Hello,

We sell toys through our own web shop and want a walking, dancing toy robot for children of six and over, with an infrared card remote. On command it should walk forward, walk back, stop, and dance to music with flashing lights. We plan 100,000 a year.

Parcels and returns decide whether we earn anything. Standing with its arms hanging, the robot may be at most 200 mm high, 125 mm wide and 95 mm deep, and weigh no more than 320 g with its cells. The remote may be at most 95 x 50 x 8 mm. A hard thumb push of 50 N on the chest or an eye must do no harm.

It runs on 4.5 V from AA cells (IEC LR6), which families have at home. A cell put in backwards must not damage anything. We want at least 15 mm/s on a smooth table, without falling over.

Children will hold a foot while it walks and twist the arms to pose them. Neither may break it, and a held foot should never push with more than 30 N. Our test house pulls the head, an arm or a leg away from the body with 70 N for ten seconds, also sideways at the ankle. Nothing may come off. No cell, in robot or remote, may be reachable without a tool, and the fixings of those covers must stay with the covers.

We'd like to sell at 35 dollars, so the set should leave the factory for about 9. It will be made by a toy moulder who assembles by hand at benches. He won't build a mould with more than two side slides, and each bench has only simple fixtures.

Please send us a proposal.

Regards,
Purchasing

# The design

Axes: x across the robot, y toward its back, z up from the floor. Sizes are in mm.

**What the numbers ask**

The hard cases are standing on one foot at 320 g, a child holding a foot, and 70 N sideways at the ankle. Nine dollars for robot and remote rules out a motor per joint.

**Walking on one motor**

1. *Two legs on cranks, half a turn apart.* A motor in each foot would let it steer, but adds a motor, a driver and leads into moving limbs. One motor does the walk and the arm swing, and the price decides that. The throw is 3.5, so a foot lifts 7 and a turn covers 14.

2. *A second crank keeps the sole level.* With a fixed guide 24 above the hip crank, the leg would tilt by asin(3.5/24) = 8.4 degrees. The toe, 40 ahead, would dip 5.8 and use up most of the lift. So a guide crank runs in phase 24 above the first. Each leg has an acetal carrier with a bore on the hip pin and an upright slot on the guide pin.

3. *Prongs under the body.* The foot covers end 10 short of the mid-plane, so a plain foot would let the robot fall inward. Shifting weight sideways needs another mechanism. Instead, three prongs per sole reach 6.8, 17 and 6.8 past the middle, at heel, centre and toe. They step over their twins with about 3 fore and aft. The hollow feet are open on the inside and take in the other foot's middle prong.

**From motor to crank**

4. *Ratio 124:1.* The brushed 130 motor gives 0.7 mN m at 10,000 rpm. That makes 80 rpm at the crank, or 18.7 mm/s. Lifting 320 g on a 3.5 throw takes 11 mN m; with friction I estimate 35. Four spur stages at 90% give 0.7 x 124 x 0.9⁴ = 57 mN m. A worm at about 40% would give 35 and leave nothing over.

5. *Acetal against nylon.* The mating gears alternate between the two, to keep wear and noise down. The first three stages have module 0.5. The last has 0.6 and is 7 wide, because a foot forced fore or aft loads it hardest.

6. *A clutch at 80 mN m.* This is 80/3.5 = 23 N at a held foot. Six dogs with 45-degree flanks, at a mean radius of 3.25, ride up against 6 N of spring. With friction of 0.15 they slip at 6 x 1.15/0.85 x 3.25 x 3 = 79 mN m on the crank.

7. *Cranks.* These are nylon, with 13 mm drums running in the gearbox walls. Each right crank is one moulding with its output gear. A 3 mm steel hexagon joins left to right. At 23 N on the sole, the hip pin carries 23 x 97.5/24 = 93 N. Bending at its root is about 13 MPa.

**Arms that may be twisted**

8. *A rocker in each shoulder.* Its fork follows the guide pin, 13 below the shoulder, and swings the arm asin(3.5/13) = 16 degrees each way. An arm fixed to it would pass a child's twist into the fork. So the arm sits on a stub under a 16 N spring. It slips at about 16 x 0.25 x (3.4 + 3.1) = 26 mN m, against 4 for its own weight.

**Keeping head and limbs on**

9. *Trapped or screwed, never snapped.* The neck's flange is 21 across under a 16.2 hole in the torso. The rockers' 15 mm flanges sit behind 10.2 bores. A washer-head screw in the hip pin holds each leg.

10. *The ankle is the worst place.* Sideways, 70 N acts 56 below the hip pin. With the reaction at the guide crank, the hip screw sees 70 x (56 + 24)/24 = 233 N. The carrier reaches about 54 MPa where the leg stops supporting it.

**Cells, boards and the thumb**

11. *Three upright cells behind the waist.* The gears fill the chest, and cells in the legs would need moving leads. The feet already reach 43 forward and 38 back, so a bay ending at 40 costs little depth. It moves the balance back by 69 g x 31/260 g = 8 mm, well inside the soles.

12. *Ledges against reversed cells.* A ledge beside each plus pip stands 0.7 proud of the contact. A pip of 1 or more still touches; a flat minus end doesn't, and the circuit stays open.

13. *A window that stands on the gearbox.* The main board lies behind the smoked polycarbonate chest window, where infrared reaches it. Three struts pass the board and carry a push to the gearbox. If one lower strut took all 50 N, it would see about 12 MPa. The eyes rest on the lamp board, which the rear head shell backs.

14. *The remote* is 86 x 40 x 7. A slim case holds one board, four snap domes under a film, and a CR2025 in a tray. The tray has no grip and only its captive screw draws it out.

**Making 100,000 a year**

- Shells, limbs and gearbox: moulded ABS, with walls of 1.2 to 1.8 and drafts of 0.5 to 2 degrees on most faces. The torso splits at y = 0, so neck and shoulder bearings need no slides.
- Soles, window, crown and eyes: moulded polycarbonate, for tough prongs and see-through parts.
- Gears, cranks, carriers and rockers: moulded nylon or acetal. Cranks and gears run without bushes, which saves bought parts.
- Crankshafts: sawn hexagon bar, 26 ± 0.15 long, since the length sets the cranks' end play.
- AA contacts: stamped, nickel-plated steel. Springs: coiled wire. Films: die cut.
- Bought: motor, speaker, slide switch, cells, dowels, washers, capacitor, plugs, sockets, domes, emitter and 30 tapping screws.

**Leads**

Two supply leads come from the cells, the plus by way of the switch. Two go to the motor and four pass through the fixed neck. The plugs have 2, 3 and 4 poles, so they can't be swapped. No lead enters a limb.

**Assembly and service**

1. Press up the motor pinion, the clutch, and each output gear on its shaft.
2. Lay the drive in the right gearbox half. A fork of two 2 mm rods passes the cranks only when they're in phase, and stays in until the lid is screwed on.
3. Add main board, legs and rockers; pegs on the gearbox carry the rockers.
4. Lay drive and head in the rear shell and plug in while it's open.
5. Fit window and front shell, then four screws from behind.
6. Add arms with springs, washers and screws, then cells and door.

For service, the arms come off first, then the front shell. The cell door has its own captive screw.

**Check against the brief**

- Size: met. 180 high (limit 200), 112 wide (125), and about 86 deep (95) with the hands at the front of their swing.
- Mass: 260 g estimated; to be weighed.
- Remote: met, 86 x 40 x 7 against 95 x 50 x 8.
- Commands, music and lights: four keys, a speaker in the head, and lamps in head and chest; to be tested with the boards' software. The boards are still drawn without their circuits: receiver, voice chip, motor bridge, fuse, lamps and the remote's encoder chip have to be added first.
- Supply: met, three AA cells in series, 3 x 1.5 = 4.5 V.
- Pace: 18.7 mm/s calculated; to be tested on a table.
- Not falling over: the prongs reach past the centre of mass; to be tested. With the legs' play taken up, I estimate just over 1 mm left between prongs.
- Held foot: 23 N calculated along the foot's path. A foot blocked in one direction only, near the end of its stroke, can push harder: once the crank's lever is under 80/30 = 2.7, it passes the limit of 30 N, so this is missed, and a child's hand may be what blocks the foot. Before release, each leg needs a sprung seat on its carrier, with stops that hold the 70 N pull, and shown by test to stay put in walking yet keep the push under 30 N; in the model below they're still screwed up solid. Twisting a leg at the hip loads the two output gears against each other, past the clutch. Even 23 N at the sole puts 93 x 3.5/9 = 36 N on the hip gear's teeth; whether they survive that and a child's harder twist must be worked out before release.
- Posed arms: to be tested; the seat should slip first.
- Pull of 70 N: to be tested. With the legs screwed up solid, the ankle should bear it briefly, not for good; sprung legs still need that sum. Pulls on the fingers aren't covered by these sums, so the wrists go to the test too.
- Push of 50 N: to be tested.
- Reversed cell: met for AA cells with a flat minus end; open for the remote's coin cell, which fits its tray either way up. The remote's board needs a diode or transistor that blocks a reversed supply; it isn't in the model yet, and is to be tested once added.
- Cells behind a tool, fixings kept: met, with captive screws in door and tray: their holes, 2.0 and 1.7, are smaller than the threads, 2.3 and 2.0.
- Side slides: met, two at most; the remote's case has two, for the tray's slot and the emitter's hole.
- Simple fixtures: the cranks need only the two-rod fork; the pressing and soldering are to be tried at the moulder's benches.
- Factory cost: not costed; the moulder's and suppliers' prices have to be added up against the 9 dollars before release. One motor, moulded bearings and shared parts serve it. The trade-off is that the robot can't steer.

design.py (build123d, millimetres) builds the pieces and their assembly, and ends with product, the parts list, where each made piece names the folder of its shop programs. Its other words: bodies: what moves as one, the first standing still; joins: how the copies of a body hold; joints: a tree, each at 0 in the pose drawn; flexible: thin and springy; loops: pins that close a linkage; couples: gears, screws, belts and cables; cables: drawn only; order: each copy with the way it comes from, and how far; show: about six seconds of the product at work; set: formed after fitting; along: threaded on before the wire is fixed; beside: lies by the product; yearly: how many are made in a year; spec: the ratings, loads, sizes and flows of such a product; drives: what moves each axis; balances: it walks, flies, swims or balances; tolerances: datums, sizes and fits that matter, by piece. Part 1 of 3:

FILE: design.py
"""A walking, dancing toy robot with an infrared card remote.

The robot faces -y and +x is its own left. Limbs are drawn for the left side and mirrored."""

import functools
import math

from build123d import *


SIDE = Plane.YZ  # sketches in y and z, heights along x
FRONT = Plane.XZ  # sketches in x and z, heights toward the front
BACK = Plane((0, 0, 0), x_dir=(-1, 0, 0), z_dir=(0, 1, 0))  # sketches in -x and z, heights toward the back
UPRIGHT = Plane((0, 0, 0), x_dir=(0, 1, 0), z_dir=(0, 0, 1))  # sketches in y and -x, heights along z
SIDES = (1, -1)

# Mouldings and screws
WALL, LIMB_WALL = 1.5, 1.8
LIMB_DRAFT, SHELL_DRAFT, PIN_DRAFT = 1.5, 1, 0.6  # degrees
RUN, PRESS = 0.2, 0.04  # play of a moulded running fit; grip of a hub on its shaft
SCREW, PILOT, CLEAR, BOSS = 2.3, 1.8, 2.5, 4.6  # tapping screw, its pilot hole, clearance hole and boss
WELL, WELL_BOSS, WELL_FLOOR, SPIGOT = 4.8, 7.2, 1.5, 1.2  # sunk seat of a screw head, and how far a boss enters it

# Axes, all along x
CRANK = 3.5  # throw: a foot lifts 7 and steps 7
HIP_Z, SHOULDER_Z, HEAD_Z = 77, 114, 154.2
HIP_PIN_Z = HIP_Z - CRANK  # in a leg that stands on the floor

# Gear train, 10:32, 10:36, 10:36, 10:30 = 124:1
MODULE, SHIFT, BACKLASH = 0.5, 0.3, 0.08  # pinions are shifted out and wheels in
OUTPUT_MODULE = 0.6  # the last stage also bears a leg that is forced forward or back
PINION, FIRST_WHEEL, WHEEL, OUTPUT_WHEEL = 10, 32, 36, 30  # teeth
PINION_TIP, MOTOR_PINION_TIP = 0.9, 0.7  # addenda, in modules; the motor's pinion passes through the seat of the motor's nose
SECOND_BEARING, FIRST_BEARING, MOTOR_BEARING, MOTOR_TILT = 29, 87, 94, -18  # degrees from +y toward +z


def beside(centre, teeth, bearing, module=MODULE):
    """The centre of the gear that meshes in that direction; teeth: of both gears together."""
    reach = module * teeth / 2
    return (centre[0] + reach * math.cos(math.radians(bearing)), centre[1] + reach * math.sin(math.radians(bearing)))


HIP_AT = (0, HIP_Z)
CLUTCH_AT = beside(HIP_AT, OUTPUT_WHEEL + PINION, 90, OUTPUT_MODULE)
GUIDE_AT = beside(CLUTCH_AT, OUTPUT_WHEEL + PINION, 90, OUTPUT_MODULE)
SECOND_AT = beside(CLUTCH_AT, WHEEL + PINION, SECOND_BEARING)
FIRST_AT = beside(SECOND_AT, WHEEL + PINION, FIRST_BEARING)
MOTOR_AT = beside(FIRST_AT, FIRST_WHEEL + PINION, MOTOR_BEARING)
CRANK_SPACING = GUIDE_AT[1] - HIP_Z
RATIO = FIRST_WHEEL / PINION * (WHEEL / PINION) ** 2 * OUTPUT_WHEEL / PINION

# Gears: (where each starts along x, pinion's width, wheel's width)
GEAR_PIN, PIN_END, SHORT_PIN, LONG_PIN = 2, 11, 14, 24  # ISO 2338 dowels: diameter, left end of the short ones, lengths
GEAR_BORE = GEAR_PIN + 0.1
MOTOR_PINION = (6.4, 3.6)
FIRST_GEAR = (4.2, 3.2, 2.2)
SECOND_GEAR = (0.6, 4, 2.3)

# Clutch: pinion and collar are pressed on its pin and shut in wheel and spring, so it goes in as one unit
CLUTCH_X, CLUTCH_WHEEL = 0.8, 2.4  # face with the dogs; wheel's width
CLUTCH_FLANGE, CLUTCH_TEETH, CLUTCH_COLLAR = (9, 1.4), 7.4, (4, 2.4)  # flange and collar: diameter, length
CLUTCH_BORE = GEAR_PIN - 0.06  # of pinion and collar; the bosses of the shut gearbox back both
DOGS, DOG_HEIGHT, DOG_SPAN = 6, 0.7, (2.2, 4.3)  # flanks at 45 degrees slip at 80 mN m on the crank
CLUTCH_SPRING = dict(wire=0.4, outer=3.2, active_coils=5, free_length=6, fitted_length=4.2)  # 4.3 N, and 6 N on top of the dogs

# Cranks, measured outward from the robot's middle. The right one is moulded with its output gear; the left one has a flange inside the wall
HEX, SHAFT_LENGTH = 3, 26  # crankshaft, across flats; it bottoms in both cranks
SHAFT_BAND, FLANGE_PLAY = 0.15, 0.2  # its length each way, cut against a stop; the room between the left crank's flange and the lid
CRANK_DRUM, CRANK_PIN = (13, 14.3), (5.2, 20.9)  # journal and pin: diameter, outer end
CRANK_HUB, CRANK_FLANGE = (5.6, 7.2), (15, 10, 11.1)  # hub: diameter, inner end; flange: diameter, from, to
CRANK_FLAT = 6.9  # on the flange, opposite the pin: it keeps the gate's stub off the lid
OUTPUT_GEAR, OUTPUT_POCKET = (1, 8), (6.6, 6.2)  # teeth: from, to; pocket: radius, floor
CRANK_CORES, CRANK_CORE = (135, 180, 225, 270), (2.1, 4.1, 12.8)  # bearings from the pin; diameter, circle, floor
TIMING_HOLE = (0, CRANK_CORE[1])  # a fork of two 2 mm rods passes all four cranks only when they are in phase
PIN_RUN, LEAD_IN = 0.15, 0.3  # play of the guide pin in a leg carrier; chamfer
HIP_RUN = 0.25  # play of the hip pin, which its screw swells

# Gearbox
CASE_WALL, CASE_HALF, CASE_SPLIT = 1.2, 10.2, 3.4  # the motor's face lies in the split
CASE_ROOM = [(-9.9, 67.1, 9.8), (9.9, 67.1, 9.8), (9.9, 84.2), (19.6, 84.6, 9.4), (21, 122, 3), (4.5, 127.3, 3), (0, 123.5, 3), (-9.9, 104.5, 9)]
CASE_LUGS = [(13.6, 77), (-13.6, 89), (-4.3, 123.3)]
LUG, LUG_BOSS, LUG_SPIGOT = 2.1, 7.6, (3.8, 0.8)  # height of the screw's seat; length of the boss; the spigot that centres the halves
BUSH, BUSH_END, BUSH_COLLAR = 15.6, 14.15, (17.6, 12.2)
PIN_BOSS, PIN_PIP = 4, 12.1
MOTOR_CRADLE = [(10.15, -3), (10.15, 3), (7.1, 7.65), (-7.1, 7.65), (-10.15, 3), (-10.15, -3), (-7.1, -7.65), (7.1, -7.65)]  # 130 can
MOTOR_SEAT, MOTOR_SLEEVE = 6.2, (9.6, 7.2, 5.2)  # bore for both bearing bosses of the 130 can; sleeve round the pinion: outside, inside, floor
CRADLE_WINDOW, SEAT_RING = [(4, -7.55, 1), (7.4, -1.5, 1), (7.4, 1.6, 1)], 8.4  # passes terminals and capacitor, round the ring that seats the rear boss
SHOULDER_PEG, PEG_CORE = (4.6, 35), (2, 11)  # carries a rocker until the torso is shut: diameter, end; its core: diameter, depth
BOARD_RIB, BOARD_LIP = (109, 110.3), 1.2  # behind the main board; the lip of the ledge that it stands in
SWITCH_STRUT = [(5, 68.1), (29, 62.9), (29, 64.3), (5, 69.6)]  # backs the slide switch

# Leg carrier, about the hip pin, and shoulder rocker
CARRIER_X, CARRIER_HALF = (14.4, 18.4), 8
CARRIER = [(4.1, -16.5, 4), (CARRIER_HALF, -2, 20), (CARRIER_HALF, 11, 20), (4.5, CRANK_SPACING + 5.1, 5.1)]
CARRIER_SLOT = 0.5  # its travel
CARRIER_SPIGOT, CARRIER_SOCKET = (8.2, 1), 1.8  # tapered seats that the carrier's screw draws home: round the hip pin (diameter, height), and round the leg's boss (height)
LEG_BOSS, LEG_BOSS_Z, CARRIER_WELL = 5.4, -12, (5.4, 16.7)  # the leg's boss and its place; the screw's well: diameter, seat
ROCKER_PLATE, ROCKER_FLANGE = (27.2, 29.9), 15
ROCKER_JOURNAL, ROCKER_STUB = (10, 35.2), (8.6, 44.7)  # diameter, end
ROCKER_CORE = (4.8, 42.7)  # diameter, end
FORK_X, FORK_Z, FORK_TINE = (18.6, 21.2), (-18, -9.9, -7.5), 1.6
ARM_SCREW, ARM_PILOT, ARM_CLEAR, ROCKER_TIP = 2.6, 2.1, 2.8, 5.2  # the screw seats on the tip, which sets the arm spring's length
ARM_SPRING = dict(wire=0.7, outer=6.9, active_coils=3, free_length=9.6, fitted_length=5)  # 16 N: the arm slips at 26 mN m and weighs 4

# Leg. Rows: y, z, reach of the corner's round, width of the shoulder; then outer face and the shoulder's height
LEG_RIM, HIP_RIM, RIM_STEP = 10.2, 15, (51.5, 58)
HIP = ([(-14.3, 61.5, 6, 6), (14.3, 61.5, 6, 9), (14.3, 83.5, 13.5, 6.5), (-14.3, 83.5, 13.5, 9)], 31.6, 10)
THIGH = ([(-14.6, 45.5, 1.5, 2), (16.5, 45.5, 2, 7), (17, 61, 4, 6), (7, 72, 4, 2), (-5, 72, 4, 5.5), (-15.8, 63.3, 3, 8)], 32.2, 9)
KNEE = ([(-13.7, 35, 2, 2), (15.5, 35, 2, 6), (15.5, 51, 2, 2), (-13.7, 51, 2, 8)], 31, 8)
SHIN = ([(-11.5, 14.9, 1, 2), (22.3, 14.9, 1, 9), (17.5, 27, 5, 8), (20.5, 40.2, 3, 4), (-16.3, 40.2, 2.5, 9)], 34.6, 9.5)
KNEE_PAD = ([(-16.5, 33.3, 1, 1.5), (-7, 33.3, 1, 1.5), (-7, 53.5, 1, 1.5), (-15, 53.5, 1, 2), (-21.6, 48.5, 3.5, 2), (-21.8, 40, 4, 2)], 20, 2.5)
HIP_SLOPE, SHIN_SLOPE = -0.12, -0.16  # the outer faces lean in toward the top
KNEE_DISCS = [(-6, 44, 7.5, 33.3, 0.8), (-6, 44, 5, 34.7, 0.8)]  # y, z, radius, outer face, edge
THIGH_DISC = (0.5, 57.5, 11.5, 33.2, 1.2)
DISC_LINK = (-3.6, 49, 3, 31.3, 0.5)  # joins the hollows of both discs
ANKLE_DISCS = [(1.5, 17.2, 7.2, 38.8, 1), (1.5, 17.2, 5.8, 42, 1.2)]
ANKLE_SCOOP = [(0, 38), (8.2, 38.3, 2), (10.5, 52), (0, 52)]
ANKLE_BEAD = (-11.9, 17.3, 1.9, 27, 1.2)
VENT_X, VENT_Y, VENT_Z = 26, (-15, -6.5), 21  # it wraps round the shin's corner
VENT_PITCH, VENT_SLOT, VENTS, VENT_LEAN = 2.1, 1, 6, -0.17
VENT_FIELD = (0.6, 0.2)  # the sunk field round the slots: margin, depth
KNEE_LINES = (41.9, 43.7)
KNEE_ROLLS, ROLL_WALL = [(-16.3, 45.3, (5.2, 5.6)), (11.3, 39, (4.2, 7.3))], 1.1  # hollow, before and behind the knee, open at the rim: y, z, radii
HIP_WELL, HIP_COLLAR = 9, (12.4, 32.8)  # diameter; its raised rim: diameter, face
HIP_SEAT, HIP_HOLE = CRANK_PIN[1] - 0.1, CRANK_PIN[0] + 0.5  # the hip screw seats on the crank pin, and its flange keeps the leg on
GROOVE = 0.35  # depth of panel lines

# Foot and sole, in plan
SOLE, FOOT_TOP, FOOT_CROWN = 2.6, 16.6, 10.2
FOOT = [(0, -39.8, 1, 27), (41.5, -39, 7, 6.5), (46.3, -8, 18, 7), (49.5, 33.5, 8, 8), (0, 34.7, 1, 2)]
SOLE_NOTCH, SOLE_EDGE = 26, (0.6, 1)  # the round of the upper edge: outside, on the prongs
# Prongs at heel, middle and toe: the tip's x, and its rear and front edge. Each steps over its twin on the other foot with 3 to spare
PRONGS = [(-6.8, 34.5, 31.2), (-17, 1.15, -1.55), (-6.8, -36.5, -39.8)]
NOTCHES = [(29.5, 2.2), (-2.6, -35)]  # rear and front edge, between the prongs' roots
PRONG_RIBS, PRONG_RIB_END = [(12, -37.25, 1.3, 2), (11, -1.1, 1.8, 2.5), (12, 30.6, 1.3, 2)], 34  # start, front edge, width, height at the root
SOLE_SCREWS, SOLE_SEAT = [(33, -20), (37, 20)], 2.2

# Arm, about the shoulder axis
CAP_RIM, ARM_RIM = 32, 36
CAP_RADIUS, CAP_TOP, CAP_BULGE = 16.8, 55.9, (46, 10)
CAP_BOTTOM = [(20, -14.2), (70, -12.4), (70, 26), (20, 26)]
CAP_BAND, BAND_HEIGHT = [(25, -25), (42.4, -25), (42.7, -2), (39, 3.5), (39.3, 25), (25, 25)], 0.8
RIVETS, RIVET_AT, RIVET = (20, 90, 160, 215, 325), (11.5, 50.8), 1.25  # bearings; circle and tip; a rivet's radius
UPPER_ARM = ([(-4.3, -24, 2, 2), (14.5, -24, 2, 7), (14.5, -8, 2, 2), (-4.3, -8, 2, 7)], 51.2, 8)
ARM_RING = ([(-5, -29.5, 4.5, 3.5), (16, -29.5, 4.5, 7), (16, -17.8, 4.5, 3.5), (-5, -17.8, 4.5, 7)], 52.8, 9)
FOREARM = ([(-14.8, -44.5, 2.5, 2), (-2, -60.5, 3, 4), (18.5, -38, 7, 4), (12, -26.3, 5, 3), (-3.8, -28.2, 2, 3)], 53.3, 4)
ARM_DISCS = [(10, -31.5, 8.7, 55.8, 3), (1.5, -49, 6.7, 55.2, 1.5)]
ARM_RIBS = [(-4, -32.6, 4, 51.3, 3.2), (-9, -39.6, 4, 51.5, 3.2)]
SHOULDER_WELL, ARM_SEAT, ARM_HOLE = 8.4, ROCKER_STUB[1] + LIMB_WALL, ROCKER_TIP + 0.35  # diameter
ELBOW = ([(-3, -38, 2, 2), (13.2, -38, 2, 2), (13.2, -20, 2, 2), (-3, -20, 2, 2)], 51, 8)  # links the hollows of ring and forearm
COVER, COVER_SCREWS, COVER_SEAT = 1.3, [disc[:2] for disc in ARM_DISCS], 2.2

# Hand, on a plane through the middle of the cuff: along the hand, and across it toward the little finger
WRIST_AT, WRIST_DROOP = (-8.4, -52.5), 39
WRIST = Plane((0, *WRIST_AT), x_dir=(0, -math.cos(math.radians(WRIST_DROOP)), -math.sin(math.radians(WRIST_DROOP))), z_dir=(1, 0, 0))
HAND_RIM, THUMB_RIM = 37.4, 35.2
PALM = ([(0.3, -9.6, 2, 3), (7.5, -15.6, 4, 3), (17.6, -16.4, 1.8, 3), (15, -7, 2, 2), (14.6, 8.2, 2, 3), (0.3, 8.4, 2, 2)], 49.2, 4)
FINGERS = ([(8, -8.6, 2, 2.5), (22, -7.2, 2, 8), (22.4, 1, 4, 8), (21.8, 9.6, 2, 2.5), (8, 8.9, 2, 2)], 48.5, 8.5)
FINGER_LINES, FINGER_LINE = (-2.9, 1.2, 5.3), 0.7
THUMB = ([(3.2, -12.5, 0.8, 1.5), (7.6, -16.4, 3.5, 1.5), (18, -17.1, 2, 1.5), (16.4, -11.5, 1, 1.5)], 42.5, 3)
THUMB_CUT = [(30, -5), (HAND_RIM, -5), (HAND_RIM, -14), (38.6, -19), (THUMB_RIM + 0.2, -28), (THUMB_RIM + 0.2, -40), (30, -40)]  # in plan
THUMB_GAP = [(30, -63), (HAND_RIM + 1, -60), (42.5, -54.5), (30, -50.5)]  # from the front
TONGUE, WRIST_FLANGE, TONGUE_TOP = 6, (10, 2.2, 3.6), 44

# Torso. Side views: y, z, corner radius; each is swung about an upright axis that far behind the middle
CHEST_SIDE, CHEST_SWING = [(6, 88), (6, 133), (-21.6, 132.5, 12), (-24.2, 112, 70), (-21.6, 88)], 62
CHEST_FRONT = [(0, 93.2, 70), (31.6, 101.3), (31.6, 140)]
BELT_SIDE, BELT_FRONT = [(6, 82), (6, 108), (-23.4, 108), (-19.3, 82)], [(0, 85.3, 70), (30.6, 92.6), (31.1, 107)]
WAIST_SIDE, WAIST_FRONT = [(6, 82), (6, 98), (-20, 98), (-18.2, 82)], [(26.3, 85.7), (27, 96)]
WAIST_SWING = 44
PELVIS_SIDE, PELVIS_SWING = [(4, 58.8), (4, 94), (-21, 94), (-17.9, 75, 80), (-14.2, 59.3, 7)], 14
PELVIS_FRONT = [(13.9, 60.1, 5), (13.9, 84.2), (11, 87.8), (11, 92)]
TRUNK = (13.8, 13.4, 80, 93)  # round the gearbox, between the hips: half width, depth, from, to
PELVIS_LINES, LINE = (65.3, 73.4, 80.6), 0.6
BUCKLE_SIDE, BUCKLE_FRONT = [(0, 80), (0, 100), (-23.9, 100), (-19.9, 80)], [(9.4, 88.1), (9, 95.4), (7, 97.2)]
STRAP, STRAP_X, CHEST_EDGE = 0.45, 22.4, 1.2
STRAP_PANELS = [(24, 29, 121.8, 126.2), (24, 29, 127.2, 130.6), (24.8, 33, 103.3, 107.6)]
HIP_ARCH = (18.6, 73.1, 14.3)  # radius, height of its centre, inner end
BACK_Y, CHEST_TOP = 23.8, 133.35
TORSO_SCREWS = [(26.9, 126.5), (26.4, 98)]
GUIDE_RIB, GUIDE_SHELF = (18.6, 20.2, 91.3, 94.5), (19.5, 32, 92, 93.1)  # the rail outside a leg carrier, and its tie to the side wall
RAIL_LEAD_IN = (0.7, 1.5)  # across, along
CASE_RIB, NECK_RIB = (7.4, 8.6, 92.5, 97), (11, 12, 129.2, 133)  # the second stiffens the roof beside the neck's flange
SHOULDER_COLLAR = [(0, 30.8), (11.5, 30.8), (11.5, 31.3), (6.9, 32.8), (6.9, 34.8), (0, 35)]  # the rocker's bearing, under the shoulder cap
WINDOW_SIDE, WINDOW_SWING = [(0, 90), (0, 132), (-23.9, 132), (-26.4, 112, 70), (-23.8, 90)], 52
WINDOW_FRONT = [(0, 96.3, 60), (20.7, 99.5, 6), (21.5, 123.4, 5.5), (0, 124.3, 200)]
WINDOW_WALL, WINDOW_EDGE, WINDOW_Z, WINDOW_DOME = 1.3, 1.2, 111, 3.1
WINDOW_RAYS = [(25, 10.5, 7.5), (155, 10.5, 7.5), (205, 10.5, 7.5), (335, 10.5, 7.5), (90, 7, 4)]  # bearing, radius, length
WINDOW_RAY = (0.9, 0.35)  # width, height
WINDOW_TEXTURE = ((2.4, 4.2), (15, 5))  # pitch and half counts of the diamonds
WINDOW_TAB, WINDOW_LEG = (22.8, 104.5, 118.8), (21.3, 106)
WINDOW_PEG, PEG_HOLE, LEG_GAP = 1.1, 1.6, 2  # on the window's two legs, and in the main board; the legs end short of the board
LOWER_STRUT, UPPER_STRUT = (7, 11, CASE_ROOM[0][0] - CASE_WALL), (4, CASE_LUGS[2][0] - 3)  # to the gearbox's corners: x from, to, y; to its top lug: half width, y
STRUT_ROOT, STRUT_INSET, STRUT_WALL, STRUT_DRAFT = 20.5, 0.2, 1.25, 0.5  # they start inside the window's lower and upper wall
BOARD, BOARD_Y, BOARD_Z, BOARD_SCREW = (58, 20, 1.2), -12.2, 111, (-4.5, 5.8)  # it stands on the gearbox
BOARD_CORNER, SOCKETS = 2, {"supply": 19, "motor": -21, "head": -12}  # sockets along the upper edge, behind the board
SOCKET, SOCKET_PITCH, SOCKET_ROW = (4.8, 7.6), 2, 6.25  # JST PH, side entry: height, depth; pins behind the mouth
PLUG_IN, PLUG_OUT = 5, 1.9

# Cell bay for three AA (IEC LR6, 14.5 x 50.5 at most), door and switch
PACK, PACK_Y = (23.95, 69.2, 129), 40
BAY, CELL_PITCH, CELL_Y = (21.9, 71, 126.4), 14.6, 31.15
CELL = (14.3, 50.3)
CONTACT, CONTACT_HEIGHT, CONTACT_WIDTH = 0.4, 13.2, 13.2
TAB, TAB_X, TAB_LEG = 2.4, {1: 4.5, 2: 0}, 1.8  # a contact's tab: width; off centre, by the plate's cells; length bent over
TAB_NECK = WALL + 0.05 - CONTACT  # from the plate to the bend, whose inner radius is one thickness
CONTACT_CLAW = 2.4  # the claws over the plates stay below the cells' shoulders
PLUS_LEDGE, LEDGE_PLAY = (4, 3.8, 0.7), 0.3  # under each plus pip, it holds a reversed cell off the plate: width, height, rise over the plate; play in the plate's notch
CELL_SPRING = dict(wire=0.45, outer=4.8, active_coils=4, free_length=8, fitted_length=round(BAY[2] - BAY[1] - 2 * CONTACT - CELL[1], 1))
DOOR, DOOR_TAB, DOOR_SCREW = 1.4, (4, 1.2, 1.6), (8.6, 65.9)
DOOR_EAR = 6.4  # its width, round the screw
DOOR_HOLE, DOOR_PILOT = 2, 7.4  # the hole is under the thread's size and keeps the screw; depth of the pilot
SWITCH_AT = (-2.3, 65.9)
SWITCH_GUARD = (1.2, 40.6)  # a rib under the lever, which ends 0.5 inside it: thickness, face

# Head, about its centre
HEAD, HEAD_WALL = (24.6, 23.1), 1.8  # half width; half height and depth
EAR = [(9.6, 17), (9, 26.2, 3), (5.8, 26.8), (5.4, 28, 0.8), (0, 28.3)]
AERIAL_X, AERIAL_Z, AERIAL_BALL, AERIAL_STALK = 22.6, 21.1, 5.1, 2.7
FACE, FACE_Z, FACE_STEP = (22, 18.4), -1.8, 0.45
EYE_AT, EYE, EYE_BALL = (10.9, 2.1), (5.2, 5.8), 9.5
EYE_SOCKET = [(0, 21.55), (5.8, 21.55), (7.2, 22), (9.4, 25), (0, 25)]
NOSE_AT, NOSE = (-21.3, -6.7), 2.95
SMILE = (8.3, -11.3, -13.4, -14.6)  # half width, corners, upper and lower lip
CROWN = [(14.8, -14, 10.5), (14.8, 14, 10.5)]
CROWN_TEXTURE, FACET = ((3, 3), (9, 9)), 0.15  # pitch and half counts of the diamonds; their height
CROWN_WALL, CROWN_TAB = 1.3, (17, 3.5, 12.6, 13.9)
COLLAR, COLLAR_Z = 12.7, -21.2
NECK, NECK_BORE, NECK_FLANGE, NECK_KEY = 8, 6.3, (10.5, -24.5, -23.1), (4, 10.2)  # keys: width, reach
HEAD_SCREW = (17.6, -8)
SPEAKER_Y, GRILLE = 15, [(0, 1), (3.8, 6), (7.6, 12)]  # rings of holes: radius, count
GRILLE_HOLE = 2
EYE_PLATE_Y, EYE_PLATE, EYE_PEG = -12.6, 1.2, 2
LAMP_BOARD, LAMP_BOARD_CORNER, LAMP_PADS = (35, 19, 1.2), 9, (5.5, -6.2)  # backs both eyes and carries the head's three lamps
LAMP_BOARD_Y = EYE_PLATE_Y + EYE_PLATE + LAMP_BOARD[2]
EYE_POST = [(15.6, 19, 0.6), (15.6, 16.8, 2)]  # a T of two ribs behind each end of that board: from, to, half height

# Remote, about the middle of its back: x across, y along, z toward the keys
REMOTE, REMOTE_CORNER, REMOTE_RIM = (40, 86, 7), 7, 0.95
REMOTE_AT, REMOTE_TURN = (13, -131), -24
REMOTE_WALL, REMOTE_FLOOR = 1.8, 1.2
KEYS = [(0, 20.5), (0, 0), (-11.3, 10.2), (11.3, 10.2)]  # forward, back, stop, dance
REMOTE_BOARD_Z, REMOTE_BOARD, SPACER, FILM = 5.3, 1, 0.3, 0.125
REMOTE_POSTS = [(0, 10.2), (-15, 20), (15, 20), (-15, -3), (15, -3), (12, 37)]
REMOTE_SCREWS = [(-15.4, -27.5), (15.4, -27.5), (-10.5, 35.5)]  # hold the board down, two of them beside the cell
SMALL_SCREW, SMALL_PILOT, SMALL_CLEAR, SMALL_BOSS, HEAD_ROOM = 2, 1.6, 2.2, 4, 4.8  # the last is cut from the spacer film
DOME, DOME_HOLE = 6, 8
FILM_INSET, REMOTE_BOARD_INSET = REMOTE_RIM + 0.1, REMOTE_WALL + 0.15
COIN_Y, TRAY, TRAY_Z = -29, (24.4, 12.4), (1.75, 5.1)  # tray: width, reach beyond the cell's centre; underside, top
TRAY_EAR, TRAY_SCREW = (16.5, -40.9, -38.9), (14.3, 3.4)  # ear: reach, from, to; the captive screw that locks it
TRAY_HOLE, TRAY_PILOT, TRAY_RAMP = 1.7, 6.6, 0.8  # the hole is under the thread's size and keeps the screw; depth of the pilot; lead-in for the clip
EMITTER_Y, EMITTER_Z, EMITTER_LEG = 35.8, 3.3, (4, 3)  # legs: slant, foot
CLIP, CLIP_WIDTH, CLIP_BEND, CLIP_FOOT, CLIP_ARM, CLIP_TIP, CLIP_DIP = 0.3, 6, 0.6, 4, 15, 3.2, 28  # with the tray out, the tip still lies 0.3 under the cell
CLIP_RECESS = 0.3  # in the floor, under the tip
CLIP_Y = COIN_Y + 15  # its upright

# Bought: motor 130, speaker 28, slide switch 12.7, cell CR2025
MOTOR_D, MOTOR_FLATS, MOTOR_BODY, MOTOR_CAP, MOTOR_TABS = 20.1, 15.1, 25, 5, 3
MOTOR_SHAFT, MOTOR_SHAFT_L, MOTOR_BOSS, MOTOR_BOSS_H, MOTOR_TAB_X = 2, 9, 6.1, 1.6, 6.6
SPEAKER_D, SPEAKER_H, SPEAKER_RIM, SPEAKER_RIM_H, SPEAKER_TRAY, SPEAKER_FLOOR, SPEAKER_CUP, SPEAKER_VENT = 28, 5, 2, 0.6, 2.6, 22, 13.5, 2.2
SPEAKER_PADS = (1.35, 8.9)
SWITCH, SWITCH_LEVER, SWITCH_TRAVEL, SWITCH_PITCH = (12.7, 6.9, 8), (4, 3, 3), 4, 4.7
COIN, COIN_CAN, COIN_SEAL, COIN_POLE = (20, 2.5), 2.2, 18.5, 17.6
LAMP, LAMP_FLANGE, LAMP_LEG, LAMP_PITCH = (3, 5.16), (3.8, 1), 0.5, 2.54
ARM_WASHER = (3.2, 7, 0.5)  # ISO 7089 M3
TAPPING_HEADS = {SCREW: (4.4, 1.91), ARM_SCREW: (4.94, 2.16)}
CAPTIVE_HEAD, CAPTIVE_NECK, CAPTIVE_LENGTH = 3.9, (1.7, 3), 8  # the door's countersunk screw
TRAY_HEAD, TRAY_NECK = (3.2, 1.3), 1.5  # the tray's captive screw, as long as the door's
HIP_FLANGE, HIP_LENGTH = (7.5, 0.8), 8  # washer-head screw
WAFER_HEAD, WAFER_LENGTH = 4, 5  # its head is as thin as the spacer film
ROCKER_END = ARM_SEAT + ARM_SPRING["fitted_length"]
DOOR_Y = PACK_Y - DOOR
SWITCH_Y = DOOR_Y - WALL - SWITCH[2]


# ---------------------------------------------------------------- moulded forms

def lean(depth, draft):
    return depth * math.tan(math.radians(draft))


def both(half):
    """A counter-clockwise outline from its +x half, which is given from the bottom up."""
    return half + [(-row[0], *row[1:]) for row in half[::-1] if row[0]]


def frame(u0, u1, v0, v1, radius=0):
    (u0, u1), (v0, v1) = sorted((u0, u1)), sorted((v0, v1))
    return [(u0, v0, radius), (u1, v0, radius), (u1, v1, radius), (u0, v1, radius)]


def drawn_in(corners, insets):
    """The corners of a counter-clockwise polygon whose sides have each moved in by their own amount."""
    ways = [(b - a).normalized() for a, b in zip(corners, corners[1:] + corners[:1])]
    return [corner + (ways[k] * insets[k - 1] - ways[k - 1] * insets[k]) / ways[k - 1].cross(ways[k]).Z for k, corner in enumerate(corners)]


def outline(rows, wall=0.0):
    """A face through rows (u, v) or (u, v, corner radius), counter-clockwise, drawn in by wall."""
    corners = [Vector(row[0], row[1]) for row in rows]
    corners = drawn_in(corners, [wall] * len(rows)) if wall else corners
    ends, arcs = [], []
    for k, (row, p) in enumerate(zip(rows, corners)):
        a, b = (corners[k - 1] - p).normalized(), (corners[(k + 1) % len(rows)] - p).normalized()
        if len(row) > 2 and row[2]:
            radius, half = max(row[2] - math.copysign(1, b.cross(a).Z) * wall, 0.3), math.radians(a.get_angle(b)) / 2
            ends.append((p + a * radius / math.tan(half), p + b * radius / math.tan(half)))
            arcs.append(Edge.make_three_point_arc(ends[-1][0], p + (a + b).normalized() * radius * (1 / math.sin(half) - 1), ends[-1][1]))
        else:
            ends.append((p, p))
    return Face(Wire(arcs + [Edge.make_line(p[1], q[0]) for p, q in zip(ends, ends[1:] + ends[:1])]))


def prism(rows, foot, top, at=Plane.XY, draft=0.0, wall=0.0):
    """The outline from height foot to top over a plane. It narrows toward top by draft; a negative draft widens it."""
    low = at.offset(foot) * outline(rows, wall)
    if not draft:
        return Solid.extrude(low, at.z_dir * (top - foot))
    high = at.offset(top) * outline(rows, wall + lean(abs(top - foot), draft))
    return Solid.make_loft([low.outer_wire(), high.outer_wire()], ruled=True)


def oval(u, v, radii, foot, top, at, draft=LIMB_DRAFT, wall=0.0):
    """An elliptic prism, drafted like prism."""
    rims = [(foot, wall), (top, wall + lean(abs(top - foot), draft))]
    return Solid.make_loft([Wire([Edge.make_ellipse(radii[0] - less, radii[1] - less, Plane(at.from_local_coords((u, v, height)), at.x_dir, at.z_dir))]) for height, less in rims], ruled=True)


def turned(rows, at=Plane.XY, u=0, v=0, wall=0.0):
    """Rows (radius, height, corner radius) revolved about the normal of a plane, through its point u, v. wall draws in all but the axis."""
    centre = at.from_local_coords((u, v, 0))
    section = outline(rows_in(rows, wall) if wall else rows)
    return Solid.revolve(Plane(centre, at.x_dir, -at.y_dir) * section, 360, Axis(centre, at.z_dir))


def rows_in(rows, wall):
    corners = [Vector(row[0], row[1]) for row in rows]
    insets = [wall if a.X or b.X else 0 for a, b in zip(corners, corners[1:] + corners[:1])]
    return [(round(p.X, 6), p.Y, max(row[2] - wall, 0.3) if len(row) > 2 else 0) for p, row in zip(drawn_in(corners, insets), rows)]


def post(u, v, d, tip, root, at=Plane.XY, draft=PIN_DRAFT):
    """A boss, or the core pin of a hole: d across at height tip, thicker toward root."""
    return turned([(0, tip), (d / 2, tip), (d / 2 + lean(abs(root - tip), draft), root), (0, root)], at, u, v)


def pilot(u, v, mouth, bottom, at=Plane.XY, d=PILOT):
    """The core pin of a tapping screw's hole; it has the pilot size at its mouth."""
    way = math.copysign(1, bottom - mouth)
    return post(u, v, d + 0.04 - 2 * lean(abs(bottom - mouth), PIN_DRAFT), bottom, mouth - way, at)


def lead_in(y, z, d, mouth, way):
    """The chamfer at the mouth of a bore along x, which opens that way."""
    return post(y, z, d - 2 * LEAD_IN, mouth - 2 * way * LEAD_IN, mouth + way * LEAD_IN, SIDE, 45)


def puck(u, v, radius, top, edge, foot, wall=0.0, dome=0.3):
    """A slightly domed disc along x with a rounded edge. With wall: the room inside."""
    return turned([(0, foot - wall), (radius - wall, foot - wall), (radius - wall - lean(top - foot, LIMB_DRAFT), top - wall - dome, max(edge - wall, 0.3)), (0, top - wall)], SIDE, u, v)


def bulge(rows, swing, wall=0.0):
    """A side view (y, z, corner radius) swung about the upright axis at y = swing."""
    axis = Axis((0, swing, 0), (0, 0, 1))
    return Solid.revolve((SIDE * outline(rows, wall)).rotate(axis, -75), 150, axis)


def pad(rows, top, crown, foot, wall=0.0, slope=(0, 0), full=0.7, draft=LIMB_DRAFT, at=SIDE, past=6):
    """A drafted body with rounded corners and a rounded shoulder, from height foot to top over a plane.

    rows, counter-clockwise: (u, v, reach of the corner's round, width of the shoulder on the side that starts there).
    crown: the shoulder's height. full: 0.7 rounds it like a circle, less flattens it. slope: the top's rise along u and v.
    With wall: the room inside, which runs past the foot.
    """
    n, corners = len(rows), [Vector(row[0], row[1]) for row in rows]
    middle = sum(corners, Vector()) / n
    sides_of = lambda points: [b - a for a, b in zip(points, points[1:] + points[:1])]
    base = sides_of(drawn_in(corners, [wall] * n))
    turns = [math.radians(base[k - 1].get_angle(base[k])) / 2 for k in range(n)]
    reach = [max(rows[k][2] - wall * math.tan(turns[k]) * math.copysign(1, base[k - 1].cross(base[k]).Z), 0.4) for k in range(n)]

    def ring(insets, height, sloped=True):
        points = drawn_in(corners, insets)
        sides = sides_of(points)
        flat = [q for k, p in enumerate(points) for q in (p - sides[k - 1] * (reach[k] / base[k - 1].length), p, p + sides[k] * (reach[k] / base[k].length))]
        return [at.from_local_coords((q.X, q.Y, height + sloped * (q - middle).dot(Vector(*slope)))) for q in flat]

    inset = lambda height: wall + lean(height - foot, draft)
    low, knee = foot - past * bool(wall), top - max(crown, wall + 0.5)
    rings = [ring([inset(low)] * n, low, False), ring([inset(knee)] * n, knee), ring([inset(top)] * n, top - wall), ring([max(row[3], inset(top) + 0.4) for row in rows], top - wall)]
    faces, rims = [], ([], [])
    for k in range(n):
        for picks, across in (((3 * k, 3 * k + 1, 3 * k + 2), (1, math.cos(turns[k]), 1)), ((3 * k + 2, (3 * k + 3) % (3 * n)), (1, 1))):
            for levels, along in ((rings[:2], (1, 1)), (rings[1:], (1, full, 1))):
                faces.append(Face.make_bezier_surface([[level[i] for i in picks] for level in levels], [[a * b for b in across] for a in along]))
            for rim, level in zip(rims, (rings[0], rings[3])):
                rim.append(Edge.make_bezier(*(level[i] for i in picks), weights=list(across)))
    return Solid(Shell(faces + [Face(Wire(rim)) for rim in rims])).fix()


def diamonds(pitch, counts, at, keep):
    """Upright prisms on a diamond lattice over a plane, wherever keep(u, v) allows one."""
    places = [(i * pitch[0] / 2, j * pitch[1] / 2) for i in range(-counts[0], counts[0] + 1) for j in range(-counts[1], counts[1] + 1) if (i + j) % 2 == 0]
    u, v = 0.36 * pitch[0], 0.36 * pitch[1]
    with BuildPart() as lattice:
        with BuildSketch(at):
            with Locations(*[place for place in places if keep(*place)]):
                Polygon((u, 0), (0, v), (-u, 0), (0, -v))
        extrude(amount=12)
    return lattice.part


def mirrored(part):
    with BuildPart() as other:
        add(part)
        mirror(about=SIDE, mode=Mode.REPLACE)
    return other.part


def screw_well(x, z, back):
    """What a screw from behind takes out of a rear shell: the well, its hole, and the socket for the front shell's boss."""
    seat = SPIGOT + WELL_FLOOR
    return [post(-x, z, WELL, seat, back, BACK), post(-x, z, CLEAR, SPIGOT - 1, seat + 1, BACK, 0), post(-x, z, BOSS + 0.1, SPIGOT, -1, BACK)]


# ---------------------------------------------------------------- head

def skull(wall=0.0):
    """An ellipsoid about the ear axis."""
    arc = Edge.make_ellipse(HEAD[0] - wall, HEAD[1] - wall, Plane.XY, 0, 180)
    return Solid.revolve(Face(Wire([arc, Edge.make_line(arc @ 1, arc @ 0)])), 360, Axis.X)


def head_body():
    """Skull, ears, aerial and neck as one solid."""
    flange, low, high = NECK_FLANGE
    with BuildPart() as body:
        add(skull())
        split(bisect_by=Plane.XY.offset(COLLAR_Z + 1), keep=Keep.TOP)
        add(turned([(r, -x, *corner) for r, x, *corner in EAR[::-1]] + EAR, SIDE))
        add(post(0, -AERIAL_X, 2 * AERIAL_STALK, AERIAL_Z, EAR[2][0], UPRIGHT, 0))
        with Locations((AERIAL_X, 0, AERIAL_Z)):
            Sphere(AERIAL_BALL, rotation=(0, 0, 90))
        neck = [(0, low - 0.2), (flange, low + 0.1), (flange, high - 0.1), (NECK, high), (NECK, COLLAR_Z)]
        add(turned([*neck, (COLLAR, COLLAR_Z + 0.15), (COLLAR, COLLAR_Z + 4), (0, COLLAR_Z + 4)], UPRIGHT))
    return body.part


def head_rooms():
    """The hollows in skull, ears, neck and aerial ball."""
    (root, _), (rim, shoulder, corner), (_, face) = EAR[:3]
    with BuildPart() as rooms:
        add(skull(HEAD_WALL))
        add(turned([(0, -face), (rim, -shoulder, corner), (root, 0), (rim, shoulder, corner), (0, face)], SIDE, wall=HEAD_WALL))
        add(post(0, 0, 2 * NECK_BORE, NECK_FLANGE[1] - 1, COLLAR_Z + 5, UPRIGHT, 0))
        with Locations((AERIAL_X, 0, AERIAL_Z)):
            Sphere(AERIAL_BALL - HEAD_WALL, rotation=(0, 0, 90))
    return rooms.part


def crown_opening(grow=0.0):
    return prism(both(CROWN), CROWN_TAB[2] + 1, 30, wall=-0.1 - grow)


@functools.cache
def head_shell():
    """The plain front half, with the crown's opening."""
    with BuildPart() as shell:
        add(head_body())
        add(head_rooms(), mode=Mode.SUBTRACT)
        add(crown_opening(), mode=Mode.SUBTRACT)
        split(bisect_by=FRONT, keep=Keep.TOP)
    return shell.part


def neck_key(at):
    """Keeps the head facing forward."""
    width, reach = NECK_KEY
    return prism(frame(-width / 2, width / 2, NECK_FLANGE[2] - 0.5, COLLAR_Z + 0.5), NECK - 1, reach, at)


def crown_shelves(at):
    reach, _, under, _ = CROWN_TAB
    return [prism(frame(side * (reach - 3.5), side * (reach + 4), under - 1.4, under - 0.1), 0, 20, at, -PIN_DRAFT) & skull(HEAD_WALL / 2) for side in SIDES]


def eye_axis(side):
    """A plane through the head's centre, square to an eye's line of sight."""
    x, z = EYE_AT
    return Plane((0, 0, 0), z_dir=(side * x, -math.sqrt(HEAD[1] ** 2 - x * x - z * z), z))


def face_cuts():
    """The sunk face, the eye sockets and the smile."""
    half, corners, upper, lower = SMILE
    lips = [Edge.make_three_point_arc((-half, corners), (0, lip), (half, corners)) for lip in (upper, lower)]
    smile = Solid.extrude(FRONT * Face(Wire(lips)), (0, -30, 0)) - skull(FACE_STEP + 0.4)
    return [oval(0, FACE_Z, FACE, 0.5, 30, FRONT, -SHELL_DRAFT) - skull(FACE_STEP), smile, *(turned(EYE_SOCKET, eye_axis(side)) for side in SIDES)]


@functools.cache
def make_head_front():
    x, z = HEAD_SCREW
    with BuildPart() as boss:  # for a screw, with a web to the wall
        add([post(x, z, BOSS, -SPIGOT, 20, FRONT), prism(frame(x, x + 7, z - 0.55, z + 0.55), 0, 20, FRONT, -PIN_DRAFT)])
        add(skull(HEAD_WALL / 2), mode=Mode.INTERSECT)
    with BuildPart() as head:
        add(head_shell())
        for cut in face_cuts():
            add(cut, mode=Mode.SUBTRACT)
        with Locations((0, *NOSE_AT)):
            Sphere(NOSE, rotation=(0, 0, 90))
        add([*crown_shelves(FRONT), neck_key(FRONT)])
        add([boss.part, mirrored(boss.part)])
        add(post(0, NOSE_AT[1], BOSS, -EYE_PLATE_Y, -NOSE_AT[0], FRONT))  # carries the eyes
        add([pilot(side * x, z, -SPIGOT, 11, FRONT) for side in SIDES], mode=Mode.SUBTRACT)
        add(pilot(0, NOSE_AT[1], -EYE_PLATE_Y, 1 - NOSE_AT[0], FRONT), mode=Mode.SUBTRACT)
        add([oval(side * EYE_AT[0], EYE_AT[1], EYE, -EYE_PLATE_Y - EYE_PLATE, 30, FRONT, wall=-0.1) for side in SIDES], mode=Mode.SUBTRACT)
    return head.part


@functools.cache
def make_head_rear():
    x, z = HEAD_SCREW
    rim = SPEAKER_D / 2 + RUN
    with BuildPart() as head:
        add(head_shell())
        mirror(about=FRONT, mode=Mode.REPLACE)
        add([*crown_shelves(BACK), neck_key(BACK)])
        add([post(side * x, z, WELL_BOSS, 0, 20, BACK) & skull(HEAD_WALL / 2) for side in SIDES])
        seat = [(rim - 2.2, SPEAKER_Y), (rim, SPEAKER_Y), (rim + 0.1, SPEAKER_Y - 1.6), (rim + 1.2, SPEAKER_Y - 1.6), (rim + 1.4, 25), (rim - 2.4, 25)]
        add(turned(seat, BACK) & skull(HEAD_WALL / 2))
        for near, far, half in EYE_POST:
            add([prism(frame(side * near, side * far, EYE_AT[1] - half, EYE_AT[1] + half), LAMP_BOARD_Y + 0.05, 20, BACK, -0.5) & skull(HEAD_WALL / 2) for side in SIDES])
        for side in SIDES:
            add(screw_well(side * x, z, 25), mode=Mode.SUBTRACT)
        with BuildSketch(BACK.offset(SPEAKER_Y)):
            for radius, count in GRILLE:
                with PolarLocations(radius, count):
                    Circle(GRILLE_HOLE / 2)
        extrude(amount=10, mode=Mode.SUBTRACT)
    return head.part


def crown_body(wall=0.0):
    return skull(wall) & prism(both(CROWN), CROWN_TAB[2] - bool(wall), 30, draft=PIN_DRAFT, wall=wall)


def crown_relief(grow=0.0):
    """Clears the speaker's seat."""
    return prism(frame(-20, 20, SPEAKER_Y - 4, 20), 0, SPEAKER_D / 2 + 1.9 + grow, wall=-grow)


@functools.cache
def make_crown():
    reach, half, under, over = CROWN_TAB
    with BuildPart() as crown:
        add(crown_body())
        add(prism(frame(-reach, reach, -half, half), under, over) & skull(HEAD_WALL + 0.05))  # tabs
        add(diamonds(*CROWN_TEXTURE, Plane.XY.offset(under + 1), lambda x, y: math.hypot(max(abs(x) - 4, 0), max(abs(y) - 3, 0)) < 9) & skull(-FACET))
        add(crown_body(CROWN_WALL), mode=Mode.SUBTRACT)
        add(crown_relief(), mode=Mode.SUBTRACT)
    return crown.part


def eye_cups(wall=0.0):
    cups = []
    for side in SIDES:
        centre = eye_axis(side).from_local_coords((0, 0, HEAD[1] + 0.5 - EYE_BALL))
        ball = Solid.make_sphere(EYE_BALL - wall, Plane(centre, x_dir=(0, 1, 0)))
        barrel = oval(side * EYE_AT[0], EYE_AT[1], EYE, -EYE_PLATE_Y - EYE_PLATE - bool(wall), 30, FRONT, wall=wall)
        cups.append(barrel - (prism(frame(-30, 30, -30, 30), -centre.Y + 2, 31, FRONT) - ball))
    return cups


@functools.cache
def make_eyes():
    """Both lenses on one bridge. Their rims lie on the lamp board, which a peg keeps level."""
    x, z = EYE_AT
    rear = -EYE_PLATE_Y - EYE_PLATE
    with BuildPart() as eyes:
        with BuildSketch(FRONT.offset(rear)):
            with Locations((0, z)):
                Rectangle(2 * x - 2, 8)
            with Locations((0, (z + NOSE_AT[1]) / 2)):
                SlotCenterToCenter(z - NOSE_AT[1], 6, rotation=90)
        extrude(amount=EYE_PLATE)
        add(eye_cups())
        add(post(0, z, EYE_PEG, -LAMP_BOARD_Y, rear, FRONT))
        add(eye_cups(EYE_PLATE), mode=Mode.SUBTRACT)
        add(post(0, NOSE_AT[1], CLEAR, 20, 0, FRONT, 0), mode=Mode.SUBTRACT)
    return eyes.part


def circuit_board(sizes, corner, holes):
    """A bare board with holes (place, diameter)."""
    width, height, thick = sizes
    with BuildPart() as board:
        with BuildSketch():
            RectangleRounded(width, height, corner)
            for at, d in holes:
                with Locations(at):
                    Circle(d / 2, mode=Mode.SUBTRACT)
        extrude(amount=thick)
    return board.part


LAMP_BOARD_HOLES = [((0, NOSE_AT[1]), CLEAR), ((0, EYE_AT[1]), EYE_PEG + RUN)]


def make_lamp_board():
    return circuit_board(LAMP_BOARD, LAMP_BOARD_CORNER, LAMP_BOARD_HOLES)


# ---------------------------------------------------------------- torso

def front_forms(wall=0.0):
    """Chest, belt, waist, pelvis and trunk of the front shell. The chest stands at the height of its straps."""
    forms = ((CHEST_SIDE, CHEST_SWING, CHEST_FRONT, wall or -STRAP), (BELT_SIDE, WAIST_SWING, BELT_FRONT, wall),
             (WAIST_SIDE, WAIST_SWING, WAIST_FRONT, wall), (PELVIS_SIDE, PELVIS_SWING, PELVIS_FRONT, wall))
    trunk = prism(frame(-TRUNK[0], TRUNK[0], *TRUNK[2:]), -0.5 * bool(wall), TRUNK[1] - wall, FRONT, SHELL_DRAFT, wall)
    return [*(bulge(side, swing, depth) & prism(both(front), -0.5 * bool(wall), 30, FRONT, SHELL_DRAFT, wall) for side, swing, front, depth in forms), trunk]


def torso_notches(grow=0.0):
    """Half in each shell: the neck with its keyways, shoulders, the gearbox's hip bushes, and the arches over the hips."""
    radius, height, inner = HIP_ARCH
    key, reach = NECK_KEY[0] / 2 + 0.1 + grow, NECK_KEY[1] + RUN + grow
    notches = [post(0, 0, 2 * (NECK + 0.1 + grow), CHEST_TOP - 4, CHEST_TOP + 2, draft=0) + prism(frame(-key, key, -reach, reach), CHEST_TOP - 4, CHEST_TOP + 2)]
    for side in SIDES:
        notches += [post(0, SHOULDER_Z, ROCKER_JOURNAL[0] + RUN + 2 * grow, side * 28, side * (ROCKER_JOURNAL[1] + 1), SIDE, 0),
                    post(0, HIP_Z, BUSH + 0.1 + 2 * grow, side * 11, side * (inner + 1), SIDE, 0),
                    post(0, height, 2 * (radius + grow), side * (inner - grow), side * 34, SIDE, 0)]
    return notches


def window_opening(grow=0.0):
    return prism(both(WINDOW_FRONT), 15, 30, FRONT, 2, -0.1 - grow)


def ribs(rows, at, tip, inside):
    """A left and a right rib that rise from a shell's floor to the height tip."""
    x0, x1, z0, z1 = rows
    return [prism(frame(side * x0, side * x1, z0, z1), tip, 30, at, -PIN_DRAFT) & inside for side in SIDES]


def guide_rails(at, inside):
    """One shell's halves of the rails outside the leg carriers, with a lead-in at the seam."""
    (near, _, low, high), (across, along) = GUIDE_RIB, RAIL_LEAD_IN
    ramp = prism([(near - across, -along), (near + 2 * across, -along), (near - across, 2 * along)], low - 1, high + 1)
    ramp = ramp if at == BACK else ramp.mirror(FRONT)
    return [rail - ramp - ramp.mirror(SIDE) for rail in ribs(GUIDE_RIB, at, 0, inside)]


def shoulder_collars(at):
    """One shell's halves of the two shoulder bearings."""
    half = turned(SHOULDER_COLLAR, SIDE, 0, SHOULDER_Z) & prism(frame(-40, 40, 90, 140), 0, 20, at)
    return [half, mirrored(half)]


@functools.cache
def make_torso_front():
    chest, belt, waist, pelvis, trunk = front_forms()
    outer_edges = lambda form, x: [e for e in form.edges() if abs(e.center().X) > x and e.bounding_box().min.Y < -9 and e.bounding_box().size.Z > 1]
    half_wall = front_forms(WALL / 2)
    inside = half_wall[0].fuse(*half_wall[1:])
    with BuildPart() as panels:  # the field between the straps, and the small panels on them
        add(prism(frame(-STRAP_X, STRAP_X, 88, 140), -1, 30, FRONT, -SHELL_DRAFT))
        add([prism(frame(side * x0, side * x1, z0, z1), 8, 30, FRONT, -SHELL_DRAFT) for side in SIDES for x0, x1, z0, z1 in STRAP_PANELS])
        add(bulge(CHEST_SIDE, CHEST_SWING), mode=Mode.SUBTRACT)
    with BuildPart() as lines:  # on the pelvis
        add([prism(frame(-15, 15, z - LINE / 2, z + LINE / 2), 12, 30, FRONT) for z in PELVIS_LINES])
        add(prism(frame(-LINE / 2, LINE / 2, 61.5, 88), 9, 30, FRONT))
        add(bulge(PELVIS_SIDE, PELVIS_SWING, GROOVE), mode=Mode.SUBTRACT)
    with BuildPart() as torso:
        add(chest.fillet(CHEST_EDGE, outer_edges(chest, 30.5)) - panels.part)
        add([belt, waist, pelvis - lines.part, trunk])
        add(bulge(BUCKLE_SIDE, WAIST_SWING) & prism(both(BUCKLE_FRONT), 16, 30, FRONT, SHELL_DRAFT))
        add(front_forms(WALL), mode=Mode.SUBTRACT)
        add(shoulder_collars(FRONT))
        add([*torso_notches(), window_opening()], mode=Mode.SUBTRACT)
        # bosses for the rear shell; guides for the leg carriers; ribs that hold the gearbox
        add([post(side * x, z, BOSS, -SPIGOT, 0.5, FRONT) for side in SIDES for x, z in TORSO_SCREWS])
        add([prism(frame(side * (x - BOSS / 2 - 0.05), side * (x + 9), z - BOSS / 2 - 0.05, z + BOSS / 2 + 0.05, BOSS / 2), 0, 30, FRONT, -PIN_DRAFT) & inside for side in SIDES for x, z in TORSO_SCREWS])
        add(guide_rails(FRONT, inside) + ribs(CASE_RIB, FRONT, CASE_WALL - CASE_ROOM[0][0], inside))
        add(ribs(GUIDE_SHELF, FRONT, 0, inside) + ribs(NECK_RIB, FRONT, 0, inside))
        add([pilot(side * x, z, -SPIGOT, 12, FRONT) for side in SIDES for x, z in TORSO_SCREWS], mode=Mode.SUBTRACT)
    return torso.part

def rear_forms(wall=0.0):
    """Chest, belt, waist, cell pack and pelvis of the rear shell. With wall: the room in front of the bay, and under it."""
    half, low, high = PACK
    chest_x, chest_z = CHEST_FRONT[1]
    bands = [((chest_x, chest_z, CHEST_TOP), 12, BACK_Y - 0.2), ((*BELT_FRONT[1], 110), 3, BACK_Y - 0.8), ((*WAIST_FRONT[0], 97), 3, BACK_Y - 1.4)]
    forms = [pad([(-x, z0, 0.8, 2), (x, z0, 0.8, 3), (x, z1, CHEST_EDGE, shoulder), (-x, z1, CHEST_EDGE, 3)], top, 10, 0, wall, draft=SHELL_DRAFT, at=BACK, past=0.5) for (x, z0, z1), shoulder, top in bands]
    pelvis = [PELVIS_FRONT[0], (PELVIS_FRONT[0][0], 90)]
    if not wall:
        return [*forms, prism(frame(-half, half, low, high, 2), 0, PACK_Y, BACK, PIN_DRAFT), prism(both(pelvis), 0, DOOR_Y, BACK, SHELL_DRAFT)]
    under_bay = prism(frame(-20, 20, 50, BAY[1] - wall + 0.1), BACK_Y - 3, 50, BACK, PIN_DRAFT)
    tail = prism(both(pelvis), -0.5, DOOR_Y - wall, BACK, SHELL_DRAFT, wall) - (prism(frame(-30, 30, 55, 95), BACK_Y - wall, 45, BACK) - under_bay)
    return [*forms, prism(frame(-half, half, WAIST_FRONT[0][1] - 0.1, high - 0.2, 2), -0.5, BACK_Y - wall, BACK, PIN_DRAFT, wall), tail]


def hip_recesses():
    """Room for the legs in front of the cell pack's lower corners."""
    return [prism(frame(side * (PELVIS_FRONT[0][0] + 0.05), side * 40, 55, WAIST_FRONT[0][1] - 0.2), -0.5, BACK_Y - WALL, BACK, PIN_DRAFT) for side in SIDES]


def bay():
    half, low, high = BAY
    return prism(frame(-half, half, low, high), BACK_Y, PACK_Y + 10, BACK, -PIN_DRAFT)


def door_slots():
    width, thick, _ = DOOR_TAB
    return [prism(frame(side * CELL_PITCH / 2 - width / 2 - RUN, side * CELL_PITCH / 2 + width / 2 + RUN, DOOR_Y - thick - RUN, DOOR_Y), BAY[2] - 0.2, PACK[2] + 1) for side in SIDES]


def switch_window():
    """The lever's slot; the steel that forms it also forms the switch's hooks."""
    x, z = SWITCH_AT
    return prism(frame(-x - SWITCH[0] / 2 - 0.1, -x + SWITCH[0] / 2 + 0.1, z - 2, z + 2), SWITCH_Y - 0.05, PACK_Y + 10, BACK, -PIN_DRAFT)


@functools.cache
def make_torso_rear():
    half, low, high = BAY
    half_wall = rear_forms(WALL / 2)
    inside = half_wall[0].fuse(*half_wall[1:])
    chest, *others = rear_forms()
    field = prism(frame(-STRAP_X, STRAP_X, PACK[2] - 2, 140), -1, 30, BACK, -SHELL_DRAFT) - rear_forms(STRAP)[0]
    with BuildPart() as torso:
        add([chest - field, *others])
        add([post(side * x, z, WELL_BOSS + 0.2, BACK_Y - 1.1, 12, BACK) for side in SIDES for x, z in TORSO_SCREWS[1:]])
        add(hip_recesses(), mode=Mode.SUBTRACT)
        add(rear_forms(WALL), mode=Mode.SUBTRACT)
        add(shoulder_collars(BACK))
        add([bay(), prism(frame(-half - 0.2, half + 0.2, 60, low + 1), DOOR_Y, PACK_Y + 1, BACK)], mode=Mode.SUBTRACT)
        add(torso_notches(), mode=Mode.SUBTRACT)
        # screw wells and carrier guides
        add([post(side * x, z, WELL_BOSS, 0, 30, BACK) & inside for side in SIDES for x, z in TORSO_SCREWS])
        add(guide_rails(BACK, inside))
        add(ribs(GUIDE_SHELF, BACK, 0, inside) + ribs(NECK_RIB, BACK, 0, inside))
        add([cut for side in SIDES for x, z in TORSO_SCREWS for cut in screw_well(side * x, z, 30)], mode=Mode.SUBTRACT)
        # the bay: ribs between the cells; claws and dividers for the contacts, ledges at the plus ends, slots for the tabs
        add([prism(frame(side * CELL_PITCH / 2 - 0.55, side * CELL_PITCH / 2 + 0.55, low + 6, high - 6), BACK_Y + 3, BACK_Y - 0.5, BACK, -PIN_DRAFT) for side in SIDES])
        width, height, rise = PLUS_LEDGE
        for end, way, plus_ends in ((low, 1, (-CELL_PITCH, CELL_PITCH)), (high, -1, (0,))):
            middle, near, far = way * CELL_PITCH / 2, end + way * (CONTACT + RUN), end + way * (CONTACT + RUN + 1)
            claws = [(middle - 1.6, middle + 1.6), (half - 1.7, half + 0.5), (-half + 1.7, -half - 0.5)]
            add([prism(frame(x0, x1, near, far), BACK_Y + CONTACT_CLAW, BACK_Y - 0.5, BACK, -0.5) for x0, x1 in claws])
            add(prism(frame(middle - 0.45, middle + 0.45, end - way * 0.5, (near + far) / 2), BACK_Y + CONTACT_HEIGHT - 1, BACK_Y - 0.5, BACK, -0.5))
            add([prism(frame(x - width / 2, x + width / 2, end - way * 0.5, end + way * (CONTACT + rise)), BACK_Y + height, BACK_Y - 0.5, BACK, -0.5) for x in plus_ends])
            for tab in (way * (CELL_PITCH - TAB_X[1]), -middle):
                add(prism(frame(tab - TAB / 2 - 0.4, tab + TAB / 2 + 0.4, end + way * 0.02, end + way * 1.02), BACK_Y - 2, BACK_Y + 0.5, BACK), mode=Mode.SUBTRACT)
        # boss for the door's screw; guard and two hooks for the switch
        add(post(-DOOR_SCREW[0], DOOR_SCREW[1], BOSS, DOOR_Y - DOOR_PILOT - 1, DOOR_Y - 0.5, BACK))
        x, z = SWITCH_AT
        add(prism(frame(-x - SWITCH[0] / 2, -x + SWITCH[0] / 2, z - 2.2 - SWITCH_GUARD[0], z - 2.2, 0.5), DOOR_Y - 0.5, SWITCH_GUARD[1], BACK, SHELL_DRAFT))
        for side in SIDES:
            edge = SWITCH[0] / 2
            hook = [(edge + 1.3, DOOR_Y - 1), (edge - 0.55, DOOR_Y - 1), (edge - 0.55, SWITCH_Y - 0.4), (edge + 0.2, SWITCH_Y - 1.6), (edge + 1.15, SWITCH_Y - 1.6)]
            add(prism([(x + side * u, v) for u, v in hook][::side], z - 1.5, z + 1.5))
        add([pilot(-DOOR_SCREW[0], DOOR_SCREW[1], DOOR_Y, DOOR_Y - DOOR_PILOT, BACK), switch_window(), *door_slots()], mode=Mode.SUBTRACT)
    return torso.part


@functools.cache
def make_door():
    half, low, high = BAY
    width, thick, reach = DOOR_TAB
    x, z = DOOR_SCREW
    with BuildPart() as door:
        with BuildSketch(BACK.offset(DOOR_Y)):
            with Locations((0, (low - 1.2 + high) / 2)):
                RectangleRounded(2 * half - RUN, high - low + 1.2, 0.8)
            with Locations((-x, z + 3)):
                SlotCenterToCenter(6, DOOR_EAR, rotation=90)
            with Locations((-x, z)):
                Circle(DOOR_HOLE / 2, mode=Mode.SUBTRACT)
        extrude(amount=DOOR)
        add(turned([(0, PACK_Y - CAPTIVE_HEAD / 2), (CAPTIVE_HEAD / 2 + 0.5, PACK_Y + 0.5), (0, PACK_Y + 0.5)], BACK, -x, z), mode=Mode.SUBTRACT)  # countersink
        with BuildSketch(BACK.offset(DOOR_Y)):  # tabs
            with Locations(*[(side * CELL_PITCH / 2, high) for side in SIDES]):
                Rectangle(width, 2 * reach)
        extrude(amount=-thick)
        with BuildSketch(BACK.offset(DOOR_Y)):  # ribs between the cells
            with Locations(*[(side * CELL_PITCH / 2, (low + high) / 2) for side in SIDES]):
                Rectangle(1, high - low - 10)
        extrude(amount=-2)
    return door.part


def window_body(wall=0.0):
    return bulge(WINDOW_SIDE, WINDOW_SWING, wall) & prism(both(WINDOW_FRONT), 15 - bool(wall), 30, FRONT, 2, wall)


def textured(x, z):
    """The window is clear round its dome, along its rays, at its corners and in front of the receiver."""
    point = Vector(x, z)
    on_rays = any(abs(p.X - radius) < length / 2 + 1 and abs(p.Y) < 1.9 for bearing, radius, length in WINDOW_RAYS for p in [point.rotate(Axis.Z, -bearing)])
    return point.length > WINDOW_DOME + 1.6 and not on_rays and not (abs(x) < 4 and z < 0) and abs(x) + 2 * abs(z) < 35


def window_struts():
    """The window stands on the gearbox, below and above the main board, so that a push on it doesn't bend the board."""
    (near, far, corner), (half, lug), rim = LOWER_STRUT, UPPER_STRUT, both(WINDOW_FRONT)
    places = [*((frame(side * near, side * far, 90, WINDOW_Z), -corner) for side in SIDES), (frame(-half, half, WINDOW_Z, 130), -lug)]
    with BuildPart() as struts:
        add([prism(rows, STRUT_ROOT, tip, FRONT, SHELL_DRAFT) for rows, tip in places])
        add(prism(rim, STRUT_ROOT, 0, FRONT, STRUT_DRAFT, STRUT_INSET), mode=Mode.INTERSECT)
        add(prism(rim, STRUT_ROOT, 0, FRONT, -STRUT_DRAFT, STRUT_INSET + STRUT_WALL), mode=Mode.SUBTRACT)
    return struts.part
